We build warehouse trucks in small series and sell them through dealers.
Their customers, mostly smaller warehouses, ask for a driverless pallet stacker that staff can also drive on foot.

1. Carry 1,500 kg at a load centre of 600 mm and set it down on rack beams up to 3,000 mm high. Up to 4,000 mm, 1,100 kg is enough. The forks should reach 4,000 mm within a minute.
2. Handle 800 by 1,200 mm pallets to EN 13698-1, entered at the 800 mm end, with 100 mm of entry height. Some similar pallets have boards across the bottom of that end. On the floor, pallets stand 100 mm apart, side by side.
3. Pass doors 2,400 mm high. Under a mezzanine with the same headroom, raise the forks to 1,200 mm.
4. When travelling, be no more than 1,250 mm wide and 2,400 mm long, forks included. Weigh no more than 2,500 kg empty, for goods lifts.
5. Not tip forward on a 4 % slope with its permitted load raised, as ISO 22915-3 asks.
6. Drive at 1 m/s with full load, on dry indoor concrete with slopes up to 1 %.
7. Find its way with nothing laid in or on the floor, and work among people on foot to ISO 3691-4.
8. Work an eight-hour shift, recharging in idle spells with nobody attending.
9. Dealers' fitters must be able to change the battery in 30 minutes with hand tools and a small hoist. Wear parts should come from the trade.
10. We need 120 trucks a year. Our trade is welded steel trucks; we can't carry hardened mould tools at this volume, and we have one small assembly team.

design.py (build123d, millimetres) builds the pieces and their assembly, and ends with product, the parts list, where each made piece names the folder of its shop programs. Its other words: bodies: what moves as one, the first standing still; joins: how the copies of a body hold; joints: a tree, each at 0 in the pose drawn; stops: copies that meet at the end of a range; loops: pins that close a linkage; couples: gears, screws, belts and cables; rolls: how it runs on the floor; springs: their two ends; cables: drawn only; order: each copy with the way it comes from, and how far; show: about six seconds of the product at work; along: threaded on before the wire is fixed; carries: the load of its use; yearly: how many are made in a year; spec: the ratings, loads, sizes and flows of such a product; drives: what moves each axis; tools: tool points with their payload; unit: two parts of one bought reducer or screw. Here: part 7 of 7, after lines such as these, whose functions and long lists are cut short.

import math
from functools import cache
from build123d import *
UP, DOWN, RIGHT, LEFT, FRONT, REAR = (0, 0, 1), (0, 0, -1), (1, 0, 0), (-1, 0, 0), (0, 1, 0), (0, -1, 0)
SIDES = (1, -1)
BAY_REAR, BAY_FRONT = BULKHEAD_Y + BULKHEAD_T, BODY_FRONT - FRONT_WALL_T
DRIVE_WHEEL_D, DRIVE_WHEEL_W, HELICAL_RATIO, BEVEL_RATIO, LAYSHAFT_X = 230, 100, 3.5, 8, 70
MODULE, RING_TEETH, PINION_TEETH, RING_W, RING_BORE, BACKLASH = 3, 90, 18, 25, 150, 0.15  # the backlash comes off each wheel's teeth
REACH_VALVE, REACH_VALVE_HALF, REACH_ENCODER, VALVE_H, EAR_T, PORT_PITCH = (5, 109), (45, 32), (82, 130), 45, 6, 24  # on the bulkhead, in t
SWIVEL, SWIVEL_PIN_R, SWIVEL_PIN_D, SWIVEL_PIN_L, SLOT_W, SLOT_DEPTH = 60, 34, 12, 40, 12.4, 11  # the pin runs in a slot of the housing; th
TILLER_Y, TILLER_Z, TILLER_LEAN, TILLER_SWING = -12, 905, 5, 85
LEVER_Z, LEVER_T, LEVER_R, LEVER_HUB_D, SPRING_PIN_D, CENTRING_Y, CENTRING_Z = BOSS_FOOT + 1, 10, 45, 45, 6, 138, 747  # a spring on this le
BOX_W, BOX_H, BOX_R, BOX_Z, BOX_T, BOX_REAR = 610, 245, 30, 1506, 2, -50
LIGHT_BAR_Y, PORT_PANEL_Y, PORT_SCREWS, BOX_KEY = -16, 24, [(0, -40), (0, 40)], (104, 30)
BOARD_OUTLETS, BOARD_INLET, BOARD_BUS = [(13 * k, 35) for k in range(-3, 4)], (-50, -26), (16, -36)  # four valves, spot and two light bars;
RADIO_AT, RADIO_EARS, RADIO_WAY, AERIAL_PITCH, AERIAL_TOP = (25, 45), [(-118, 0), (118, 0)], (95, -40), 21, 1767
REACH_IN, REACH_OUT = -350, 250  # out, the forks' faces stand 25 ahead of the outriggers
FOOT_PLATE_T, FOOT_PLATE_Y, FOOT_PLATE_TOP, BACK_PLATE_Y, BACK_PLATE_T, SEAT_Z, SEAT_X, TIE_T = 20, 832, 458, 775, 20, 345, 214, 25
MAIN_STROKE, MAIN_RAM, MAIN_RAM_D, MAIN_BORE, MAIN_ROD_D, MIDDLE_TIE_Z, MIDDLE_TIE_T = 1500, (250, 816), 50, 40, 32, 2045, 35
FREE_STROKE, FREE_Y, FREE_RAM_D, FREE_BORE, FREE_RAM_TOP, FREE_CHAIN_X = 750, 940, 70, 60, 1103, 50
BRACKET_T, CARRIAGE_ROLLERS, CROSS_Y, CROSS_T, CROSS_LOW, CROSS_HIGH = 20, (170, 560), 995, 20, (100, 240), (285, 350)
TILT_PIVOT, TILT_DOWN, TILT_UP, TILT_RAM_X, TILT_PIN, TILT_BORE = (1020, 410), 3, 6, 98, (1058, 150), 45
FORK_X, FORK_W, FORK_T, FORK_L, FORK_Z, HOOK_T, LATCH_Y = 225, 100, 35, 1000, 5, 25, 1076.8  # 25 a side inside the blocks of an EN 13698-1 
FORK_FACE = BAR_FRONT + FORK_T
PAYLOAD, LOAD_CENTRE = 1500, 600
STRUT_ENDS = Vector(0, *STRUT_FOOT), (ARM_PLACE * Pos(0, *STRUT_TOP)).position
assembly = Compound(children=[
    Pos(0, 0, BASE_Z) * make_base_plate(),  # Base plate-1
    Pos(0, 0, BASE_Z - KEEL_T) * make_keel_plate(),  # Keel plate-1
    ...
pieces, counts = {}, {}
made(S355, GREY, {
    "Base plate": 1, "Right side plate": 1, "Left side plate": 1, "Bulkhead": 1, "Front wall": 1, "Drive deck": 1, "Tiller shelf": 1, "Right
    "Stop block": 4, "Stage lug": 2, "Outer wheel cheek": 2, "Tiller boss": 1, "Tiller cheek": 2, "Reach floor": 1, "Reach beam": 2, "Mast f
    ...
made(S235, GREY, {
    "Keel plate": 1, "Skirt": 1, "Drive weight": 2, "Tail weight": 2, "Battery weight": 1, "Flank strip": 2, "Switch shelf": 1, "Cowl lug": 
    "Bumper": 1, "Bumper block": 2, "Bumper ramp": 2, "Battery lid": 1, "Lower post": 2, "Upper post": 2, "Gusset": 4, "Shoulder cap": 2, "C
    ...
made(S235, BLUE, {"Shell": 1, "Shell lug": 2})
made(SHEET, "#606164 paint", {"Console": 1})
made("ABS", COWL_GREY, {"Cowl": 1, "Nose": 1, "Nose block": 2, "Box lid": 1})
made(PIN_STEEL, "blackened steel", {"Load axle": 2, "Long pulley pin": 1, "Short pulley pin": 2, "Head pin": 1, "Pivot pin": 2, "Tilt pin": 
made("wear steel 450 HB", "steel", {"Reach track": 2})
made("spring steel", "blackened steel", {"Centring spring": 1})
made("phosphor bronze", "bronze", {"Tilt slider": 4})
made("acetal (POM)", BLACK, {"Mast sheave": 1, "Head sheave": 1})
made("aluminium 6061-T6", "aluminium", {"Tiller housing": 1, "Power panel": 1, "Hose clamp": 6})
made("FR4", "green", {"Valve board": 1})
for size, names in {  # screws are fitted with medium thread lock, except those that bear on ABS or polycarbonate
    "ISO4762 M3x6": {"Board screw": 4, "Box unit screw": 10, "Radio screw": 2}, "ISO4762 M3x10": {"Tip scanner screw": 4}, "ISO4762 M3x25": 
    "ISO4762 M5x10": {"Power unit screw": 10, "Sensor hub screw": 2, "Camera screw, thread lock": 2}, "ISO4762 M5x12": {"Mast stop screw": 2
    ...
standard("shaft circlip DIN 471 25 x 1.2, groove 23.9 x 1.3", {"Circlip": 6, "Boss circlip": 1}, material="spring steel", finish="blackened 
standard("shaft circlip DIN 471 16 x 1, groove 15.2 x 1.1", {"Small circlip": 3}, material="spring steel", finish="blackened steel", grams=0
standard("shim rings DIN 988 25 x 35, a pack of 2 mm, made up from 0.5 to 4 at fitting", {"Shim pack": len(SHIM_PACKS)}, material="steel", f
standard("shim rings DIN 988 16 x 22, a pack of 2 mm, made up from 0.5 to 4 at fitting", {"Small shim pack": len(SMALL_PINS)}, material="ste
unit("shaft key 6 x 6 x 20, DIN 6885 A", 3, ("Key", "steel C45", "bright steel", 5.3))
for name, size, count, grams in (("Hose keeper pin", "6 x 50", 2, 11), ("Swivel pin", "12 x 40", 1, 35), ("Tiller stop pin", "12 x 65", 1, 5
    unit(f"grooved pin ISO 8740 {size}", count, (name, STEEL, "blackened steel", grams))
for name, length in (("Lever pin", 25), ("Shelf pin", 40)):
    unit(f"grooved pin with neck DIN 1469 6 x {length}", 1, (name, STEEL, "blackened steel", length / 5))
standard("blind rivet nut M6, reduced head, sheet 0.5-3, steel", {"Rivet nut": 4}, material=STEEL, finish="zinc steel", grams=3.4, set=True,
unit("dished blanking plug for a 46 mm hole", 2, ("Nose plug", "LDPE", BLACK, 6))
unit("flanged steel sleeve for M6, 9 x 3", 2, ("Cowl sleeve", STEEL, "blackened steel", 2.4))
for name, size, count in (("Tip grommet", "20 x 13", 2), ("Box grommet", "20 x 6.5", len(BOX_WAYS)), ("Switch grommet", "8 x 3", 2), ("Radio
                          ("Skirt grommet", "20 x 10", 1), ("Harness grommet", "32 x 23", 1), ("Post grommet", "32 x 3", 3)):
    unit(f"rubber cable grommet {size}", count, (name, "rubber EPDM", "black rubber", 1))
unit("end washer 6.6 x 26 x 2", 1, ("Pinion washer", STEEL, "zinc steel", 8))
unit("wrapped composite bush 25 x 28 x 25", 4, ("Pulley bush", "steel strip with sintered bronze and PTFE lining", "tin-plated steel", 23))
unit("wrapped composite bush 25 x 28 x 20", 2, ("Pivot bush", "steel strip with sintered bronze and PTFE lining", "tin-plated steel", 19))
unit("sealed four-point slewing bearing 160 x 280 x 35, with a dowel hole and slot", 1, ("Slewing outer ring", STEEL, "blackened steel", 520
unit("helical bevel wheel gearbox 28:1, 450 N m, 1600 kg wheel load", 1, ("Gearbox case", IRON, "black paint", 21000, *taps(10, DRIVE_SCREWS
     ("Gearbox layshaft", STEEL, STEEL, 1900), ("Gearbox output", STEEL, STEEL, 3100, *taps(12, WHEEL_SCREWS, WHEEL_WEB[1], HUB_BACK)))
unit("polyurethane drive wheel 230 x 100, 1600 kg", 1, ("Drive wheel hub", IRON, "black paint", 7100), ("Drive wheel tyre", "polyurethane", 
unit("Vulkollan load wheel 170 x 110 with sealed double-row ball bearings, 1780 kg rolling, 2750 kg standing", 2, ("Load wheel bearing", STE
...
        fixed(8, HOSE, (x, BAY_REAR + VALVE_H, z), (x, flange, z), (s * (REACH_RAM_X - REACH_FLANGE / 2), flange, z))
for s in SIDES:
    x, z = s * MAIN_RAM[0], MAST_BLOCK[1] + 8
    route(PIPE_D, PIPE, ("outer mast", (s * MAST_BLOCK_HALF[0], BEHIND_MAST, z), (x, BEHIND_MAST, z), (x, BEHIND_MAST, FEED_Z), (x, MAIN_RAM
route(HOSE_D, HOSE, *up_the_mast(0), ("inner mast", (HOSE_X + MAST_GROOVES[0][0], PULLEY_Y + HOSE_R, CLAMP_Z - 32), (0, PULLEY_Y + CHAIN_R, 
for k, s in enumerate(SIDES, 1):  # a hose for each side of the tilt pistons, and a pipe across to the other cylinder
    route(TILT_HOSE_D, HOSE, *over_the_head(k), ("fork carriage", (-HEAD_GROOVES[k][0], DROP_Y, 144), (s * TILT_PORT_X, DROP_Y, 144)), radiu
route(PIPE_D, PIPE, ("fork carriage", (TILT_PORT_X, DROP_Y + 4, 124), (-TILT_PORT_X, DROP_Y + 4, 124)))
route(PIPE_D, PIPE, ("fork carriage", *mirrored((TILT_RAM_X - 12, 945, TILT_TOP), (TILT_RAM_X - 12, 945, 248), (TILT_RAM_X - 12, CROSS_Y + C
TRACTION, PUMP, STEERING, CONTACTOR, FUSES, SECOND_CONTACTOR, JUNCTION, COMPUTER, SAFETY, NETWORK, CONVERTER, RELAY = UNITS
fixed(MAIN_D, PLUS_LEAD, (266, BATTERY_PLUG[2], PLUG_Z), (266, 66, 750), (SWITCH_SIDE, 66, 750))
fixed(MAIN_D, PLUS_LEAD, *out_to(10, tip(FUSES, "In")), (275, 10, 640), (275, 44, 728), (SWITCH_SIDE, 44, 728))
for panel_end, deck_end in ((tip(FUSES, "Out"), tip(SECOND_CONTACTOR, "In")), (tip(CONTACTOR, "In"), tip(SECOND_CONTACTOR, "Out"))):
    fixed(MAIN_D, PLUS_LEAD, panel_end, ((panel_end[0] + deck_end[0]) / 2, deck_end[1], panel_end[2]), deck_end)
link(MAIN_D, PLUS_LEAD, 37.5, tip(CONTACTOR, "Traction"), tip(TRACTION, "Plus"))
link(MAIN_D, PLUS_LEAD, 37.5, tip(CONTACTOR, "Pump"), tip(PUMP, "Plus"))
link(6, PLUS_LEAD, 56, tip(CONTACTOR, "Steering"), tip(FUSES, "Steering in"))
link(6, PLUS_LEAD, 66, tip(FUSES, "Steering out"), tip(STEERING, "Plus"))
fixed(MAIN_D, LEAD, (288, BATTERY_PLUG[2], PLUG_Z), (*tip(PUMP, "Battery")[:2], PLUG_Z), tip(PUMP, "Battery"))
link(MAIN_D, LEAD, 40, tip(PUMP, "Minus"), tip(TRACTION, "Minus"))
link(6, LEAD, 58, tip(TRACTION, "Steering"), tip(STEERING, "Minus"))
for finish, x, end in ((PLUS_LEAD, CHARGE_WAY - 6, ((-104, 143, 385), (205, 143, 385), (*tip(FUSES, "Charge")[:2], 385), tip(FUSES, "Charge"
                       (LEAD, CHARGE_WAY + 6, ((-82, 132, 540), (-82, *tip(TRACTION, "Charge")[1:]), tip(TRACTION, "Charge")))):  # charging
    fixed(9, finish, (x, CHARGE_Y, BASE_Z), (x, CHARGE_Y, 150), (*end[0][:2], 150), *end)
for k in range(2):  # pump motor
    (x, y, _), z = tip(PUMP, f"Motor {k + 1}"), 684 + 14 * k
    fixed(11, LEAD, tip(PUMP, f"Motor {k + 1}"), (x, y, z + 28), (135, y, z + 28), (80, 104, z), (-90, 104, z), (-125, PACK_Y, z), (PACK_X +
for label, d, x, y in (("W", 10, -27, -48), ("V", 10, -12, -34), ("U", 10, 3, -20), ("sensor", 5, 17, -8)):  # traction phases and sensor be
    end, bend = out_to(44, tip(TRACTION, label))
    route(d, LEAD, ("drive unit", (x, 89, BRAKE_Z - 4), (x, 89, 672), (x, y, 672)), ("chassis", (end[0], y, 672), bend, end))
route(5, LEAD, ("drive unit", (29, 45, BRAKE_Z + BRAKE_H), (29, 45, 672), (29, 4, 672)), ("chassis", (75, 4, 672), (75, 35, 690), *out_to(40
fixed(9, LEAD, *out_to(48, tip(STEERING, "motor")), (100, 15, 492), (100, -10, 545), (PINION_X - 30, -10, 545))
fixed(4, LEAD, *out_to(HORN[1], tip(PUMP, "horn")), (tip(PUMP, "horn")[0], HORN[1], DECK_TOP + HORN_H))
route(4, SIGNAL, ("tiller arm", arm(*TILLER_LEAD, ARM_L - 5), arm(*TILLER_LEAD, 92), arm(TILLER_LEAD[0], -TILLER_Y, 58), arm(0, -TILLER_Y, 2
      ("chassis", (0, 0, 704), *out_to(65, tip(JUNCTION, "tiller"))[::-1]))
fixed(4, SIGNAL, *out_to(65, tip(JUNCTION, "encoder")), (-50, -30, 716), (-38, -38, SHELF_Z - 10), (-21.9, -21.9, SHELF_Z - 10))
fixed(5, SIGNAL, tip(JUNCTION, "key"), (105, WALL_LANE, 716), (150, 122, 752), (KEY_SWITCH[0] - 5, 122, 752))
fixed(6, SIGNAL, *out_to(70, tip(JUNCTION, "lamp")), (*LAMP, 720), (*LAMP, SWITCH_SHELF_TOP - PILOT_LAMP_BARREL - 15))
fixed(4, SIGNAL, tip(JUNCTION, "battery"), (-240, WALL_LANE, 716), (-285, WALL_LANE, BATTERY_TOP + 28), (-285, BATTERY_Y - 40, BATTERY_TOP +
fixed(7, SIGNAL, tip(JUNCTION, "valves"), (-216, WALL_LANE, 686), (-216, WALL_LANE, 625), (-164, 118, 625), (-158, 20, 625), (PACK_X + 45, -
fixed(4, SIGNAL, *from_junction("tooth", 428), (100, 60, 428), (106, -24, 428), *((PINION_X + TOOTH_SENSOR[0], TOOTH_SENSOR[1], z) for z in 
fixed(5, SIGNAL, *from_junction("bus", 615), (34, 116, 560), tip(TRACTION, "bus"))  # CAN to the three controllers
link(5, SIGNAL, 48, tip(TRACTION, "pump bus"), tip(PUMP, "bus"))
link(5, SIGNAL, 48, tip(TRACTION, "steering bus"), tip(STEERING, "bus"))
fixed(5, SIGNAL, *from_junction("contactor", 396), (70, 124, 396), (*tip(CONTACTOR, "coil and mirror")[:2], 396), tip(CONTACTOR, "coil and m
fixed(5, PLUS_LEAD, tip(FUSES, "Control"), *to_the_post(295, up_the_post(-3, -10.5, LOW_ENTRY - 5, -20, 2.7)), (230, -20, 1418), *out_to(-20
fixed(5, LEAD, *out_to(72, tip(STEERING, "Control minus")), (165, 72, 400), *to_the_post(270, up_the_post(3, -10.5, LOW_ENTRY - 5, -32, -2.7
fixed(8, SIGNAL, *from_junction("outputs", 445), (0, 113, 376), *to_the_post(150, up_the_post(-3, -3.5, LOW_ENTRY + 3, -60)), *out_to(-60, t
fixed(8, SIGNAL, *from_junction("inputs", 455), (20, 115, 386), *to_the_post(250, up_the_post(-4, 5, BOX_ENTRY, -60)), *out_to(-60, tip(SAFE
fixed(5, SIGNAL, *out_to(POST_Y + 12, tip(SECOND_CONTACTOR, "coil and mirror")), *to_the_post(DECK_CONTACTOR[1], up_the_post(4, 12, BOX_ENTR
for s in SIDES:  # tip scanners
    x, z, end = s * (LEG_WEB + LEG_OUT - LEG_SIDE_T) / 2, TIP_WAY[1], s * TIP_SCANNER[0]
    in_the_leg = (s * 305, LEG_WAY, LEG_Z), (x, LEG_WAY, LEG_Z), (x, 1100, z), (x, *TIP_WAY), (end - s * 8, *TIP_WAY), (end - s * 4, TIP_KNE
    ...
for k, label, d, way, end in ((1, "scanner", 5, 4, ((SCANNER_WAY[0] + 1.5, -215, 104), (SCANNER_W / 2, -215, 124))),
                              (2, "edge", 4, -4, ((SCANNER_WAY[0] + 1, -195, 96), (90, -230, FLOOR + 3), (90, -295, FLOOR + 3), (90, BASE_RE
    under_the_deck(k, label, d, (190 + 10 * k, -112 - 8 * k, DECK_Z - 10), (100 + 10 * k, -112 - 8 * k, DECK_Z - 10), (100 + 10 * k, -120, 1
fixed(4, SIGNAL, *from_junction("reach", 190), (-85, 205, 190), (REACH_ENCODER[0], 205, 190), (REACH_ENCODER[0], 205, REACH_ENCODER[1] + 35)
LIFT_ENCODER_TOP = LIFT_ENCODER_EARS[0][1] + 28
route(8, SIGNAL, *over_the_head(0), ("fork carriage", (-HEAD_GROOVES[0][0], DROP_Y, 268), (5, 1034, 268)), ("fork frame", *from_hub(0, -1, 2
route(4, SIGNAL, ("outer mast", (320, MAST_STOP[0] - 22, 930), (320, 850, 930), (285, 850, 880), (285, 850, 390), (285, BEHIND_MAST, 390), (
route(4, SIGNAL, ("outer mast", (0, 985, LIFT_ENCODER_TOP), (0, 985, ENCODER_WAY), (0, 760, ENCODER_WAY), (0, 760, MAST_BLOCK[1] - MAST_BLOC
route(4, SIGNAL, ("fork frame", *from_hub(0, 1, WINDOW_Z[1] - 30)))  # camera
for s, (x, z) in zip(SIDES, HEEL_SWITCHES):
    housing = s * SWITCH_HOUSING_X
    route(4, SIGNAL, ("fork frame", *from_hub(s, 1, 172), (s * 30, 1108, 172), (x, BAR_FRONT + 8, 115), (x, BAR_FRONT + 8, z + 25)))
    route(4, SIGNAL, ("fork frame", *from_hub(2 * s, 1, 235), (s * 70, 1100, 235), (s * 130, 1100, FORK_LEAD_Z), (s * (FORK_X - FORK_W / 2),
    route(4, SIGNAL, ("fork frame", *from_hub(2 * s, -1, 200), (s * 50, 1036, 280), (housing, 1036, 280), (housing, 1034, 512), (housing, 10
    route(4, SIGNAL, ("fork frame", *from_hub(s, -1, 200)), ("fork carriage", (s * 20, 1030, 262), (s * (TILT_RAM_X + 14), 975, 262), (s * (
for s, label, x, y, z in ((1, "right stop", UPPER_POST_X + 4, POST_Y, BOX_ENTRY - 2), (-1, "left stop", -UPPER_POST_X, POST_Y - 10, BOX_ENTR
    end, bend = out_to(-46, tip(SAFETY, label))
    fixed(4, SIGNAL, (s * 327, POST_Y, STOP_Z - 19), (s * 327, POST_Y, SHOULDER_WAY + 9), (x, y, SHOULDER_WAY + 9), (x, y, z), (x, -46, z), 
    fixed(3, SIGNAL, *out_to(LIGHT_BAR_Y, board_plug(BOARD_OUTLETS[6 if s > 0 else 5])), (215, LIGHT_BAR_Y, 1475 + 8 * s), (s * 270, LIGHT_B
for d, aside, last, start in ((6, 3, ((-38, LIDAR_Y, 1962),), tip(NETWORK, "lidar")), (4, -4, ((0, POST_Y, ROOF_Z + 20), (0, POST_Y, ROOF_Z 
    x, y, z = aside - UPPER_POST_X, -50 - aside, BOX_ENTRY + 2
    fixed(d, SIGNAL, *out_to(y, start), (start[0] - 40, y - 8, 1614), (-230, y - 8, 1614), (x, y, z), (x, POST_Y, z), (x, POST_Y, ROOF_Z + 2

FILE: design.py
for y, start, end in ((-24, tip(CONVERTER, "computer"), tip(COMPUTER, "supply")), (-44, tip(CONVERTER, "safety"), tip(SAFETY, "supply")), (-44, tip(CONVERTER, "switch"), tip(NETWORK, "supply")),
                      (-6, tip(CONVERTER, "board"), board_plug(BOARD_INLET)), (-53, tip(COMPUTER, "net"), tip(NETWORK, "computer")), (-44, tip(COMPUTER, "bus"), tip(SAFETY, "bus")),
                      (-44, tip(SAFETY, "net"), tip(NETWORK, "safety")), (-53, tip(SAFETY, "board"), board_plug(BOARD_BUS))):
    link(4, SIGNAL, y, start, end)
for k, outlet in enumerate(BOARD_OUTLETS[:4]):  # the valve leads pass the safety controller's contacts
    link(4, SIGNAL, -42 - 3 * k, tip(SAFETY, f"valve {k}"), board_plug(outlet))
fixed(5, SIGNAL, *out_to(-42, tip(NETWORK, "radio")), (RADIO_WAY[0], -42, BOX_Z + RADIO_WAY[1]), (RADIO_WAY[0], 90, BOX_Z + RADIO_WAY[1]), (85, 90, BOX_Z + RADIO_AT[1] - 45))
fixed(5, SIGNAL, *out_to(-41, tip(NETWORK, "service")), (245, -41, 1566), (250, PORT_PANEL_Y, 1510), (BOX_W / 2 - 20, PORT_PANEL_Y, 1510))
link(5, PLUS_LEAD, 8, tip(RELAY, "Out"), tip(CONVERTER, "Plus"))
link(3, LEAD, 14, tip(RELAY, "Minus"), tip(CONVERTER, "Relay minus"))
fixed(4, SIGNAL, *out_to(-4, tip(RELAY, "key")), (70, -4, 1452), (*BOX_KEY, 1452), (*BOX_KEY, BOX_Z - BOX_H / 2 + 47))

# Draw wires of the encoders
route(1, PIPE, ("chassis", (REACH_ENCODER[0], BAY_REAR + 66, REACH_ENCODER[1])), ("outer mast", (REACH_ENCODER[0], BACK_PLATE_Y, REACH_ENCODER[1])))
route(1, PIPE, ("outer mast", (20, CROSS_Y + 10, LIFT_ENCODER_TOP)), ("fork carriage", (20, CROSS_Y + 10, CROSS_LOW[0])))

product = {
    "name": "Driverless reach stacker",
    "yearly": 120,
    "pieces": pieces,
    "bodies": bodies,
    "joins": joins,
    "joints": joints,
    "stops": [
        {"joint": "tiller", "at": 0, "between": ["Tiller arm-1", "Tiller stop pin-1"]},
        {"joint": "tiller", "at": TILLER_SWING, "between": ["Tiller arm-1", "Tiller stop pin-1"]},
        {"joint": "tiller swivel", "at": SWIVEL, "between": ["Swivel pin-1", "Tiller housing-1"]},
        {"joint": "tiller swivel", "at": -SWIVEL, "between": ["Swivel pin-1", "Tiller housing-1"]},
        *[{"joint": "reach", "at": end, "between": ["Reach rod-1", "Reach barrel-1"]} for end in (REACH_IN, REACH_OUT)],
        *[{"joint": "main lift", "at": end, "between": ["Main rod-1", "Main barrel-1"]} for end in (0, MAIN_STROKE)],
        *[{"joint": "free lift", "at": end, "between": ["Free lift rod-1", "Free lift barrel-1"]} for end in (0, FREE_STROKE)],
    ],
    "loops": [{"between": ["tilt sliders", "tilt rods"], "at": [TILT_RAM_X, *TILT_PIN], "axis": list(RIGHT)}, {"between": ["gas spring tube", "tiller arm"], "at": list(STRUT_ENDS[1]), "axis": list(RIGHT)}],
    "couples": [
        {"follows": "steering pinion", "drive": "steering", "ratio": -RING_TEETH / PINION_TEETH, "between": ["Steering pinion-1", "Steering ring-1"]},
        {"follows": "layshaft", "drive": "traction", "ratio": BEVEL_RATIO, "between": ["Gearbox layshaft-1", "Gearbox output-1"], "unit": True},
        {"follows": "traction rotor", "drive": "layshaft", "ratio": -HELICAL_RATIO, "between": ["Gearbox input-1", "Gearbox layshaft-1"], "unit": True},
        {"follows": "inner lift", "drive": "main lift", "ratio": 1, "cable": True},
        {"follows": "carriage lift", "drive": "free lift", "ratio": 2, "cable": True},
    ],
    "rolls": {"along": list(FRONT), "wheels": [["traction", "Drive wheel tyre-1"], ["load wheel 1", "Load wheel tyre-1"], ["load wheel 2", "Load wheel tyre-2"]], "driven_by": "traction"},
    "springs": [
        {"copy": "Centring spring-1", "from": ["tiller boss", [0, LEVER_R + SPRING_PIN_D / 2, CENTRING_Z]], "to": ["chassis", [0, CENTRING_Y - SPRING_PIN_D / 2, CENTRING_Z]]},
    ],
    "cables": cables,
    "drives": [
        {"joint": "traction", "by": ["Traction stator-1", "Traction rotor-1"], "rated": 146, "peak": 365, "speed": 550, "brake": True},
        {"joint": "steering", "by": ["Steering gearmotor case-1", "Steering gearmotor output-1"], "rated": 216, "peak": 430, "speed": 90},
        # Cylinders are rated at 160 bar with the relief valve at 180, the reach pair at 65 and 80 on their rod side, where the reach valve relieves them; each pair is named by its right one.
        {"joint": "reach", "by": ["Reach barrel-1", "Reach rod-1"], "rated": 10000, "peak": 12000, "speed": 45, "brake": True},
        {"joint": "main lift", "by": ["Main barrel-1", "Main rod-1"], "rated": 40200, "peak": 45200, "speed": 46, "brake": True},
        {"joint": "free lift", "by": ["Free lift barrel-1", "Free lift rod-1"], "rated": 45200, "peak": 50800, "speed": 41, "brake": True},
        {"joint": "tilt", "by": ["Tilt barrel-1", "Tilt rod-1"], "rated": 13200, "peak": 14900, "speed": 2, "brake": True},
    ],
    # Load chart: the full payload at any height with the mast in, and to 3300 with it out; above that 1300 kg, which the lift pressure sensor watches.
    # With the mast's sway counted, the truck then tips forward on slopes of 5.0 and 5.7 %; ISO 22915-3 asks for 4
    "tools": [{"on": f"Fork-{k}", "at": [s * FORK_X, FORK_FACE + LOAD_CENTRE, FORK_Z + FORK_T], "payload_kg": PAYLOAD / 2} for k, s in enumerate(SIDES, 1)],
    "order": order,
    "show": [
        {"move": {"traction": 200, "reach": REACH_OUT}, "seconds": 1},
        {"move": {"free lift": 120}, "seconds": 0.6},
        {"move": {"reach": REACH_IN, "tilt": TILT_UP}, "seconds": 1},
        {"move": {"free lift": FREE_STROKE, "steering": 60, "tiller": 45}, "seconds": 1},
        {"move": {"main lift": 900, "steering": 0, "tiller": 0}, "seconds": 1.2},
        {"move": {"reach": 0, "tilt": 0}, "seconds": 0.7},
        {"move": {"main lift": 0, "free lift": 0, "traction": 0}, "seconds": 1.3},
    ],
    "carries": [{"on": ["Fork-1", "Fork-2"], "newtons": round(PAYLOAD * 9.81)}],
    "spec": {"grams": 2200000, "volts": 24, "watts": 5200},
}
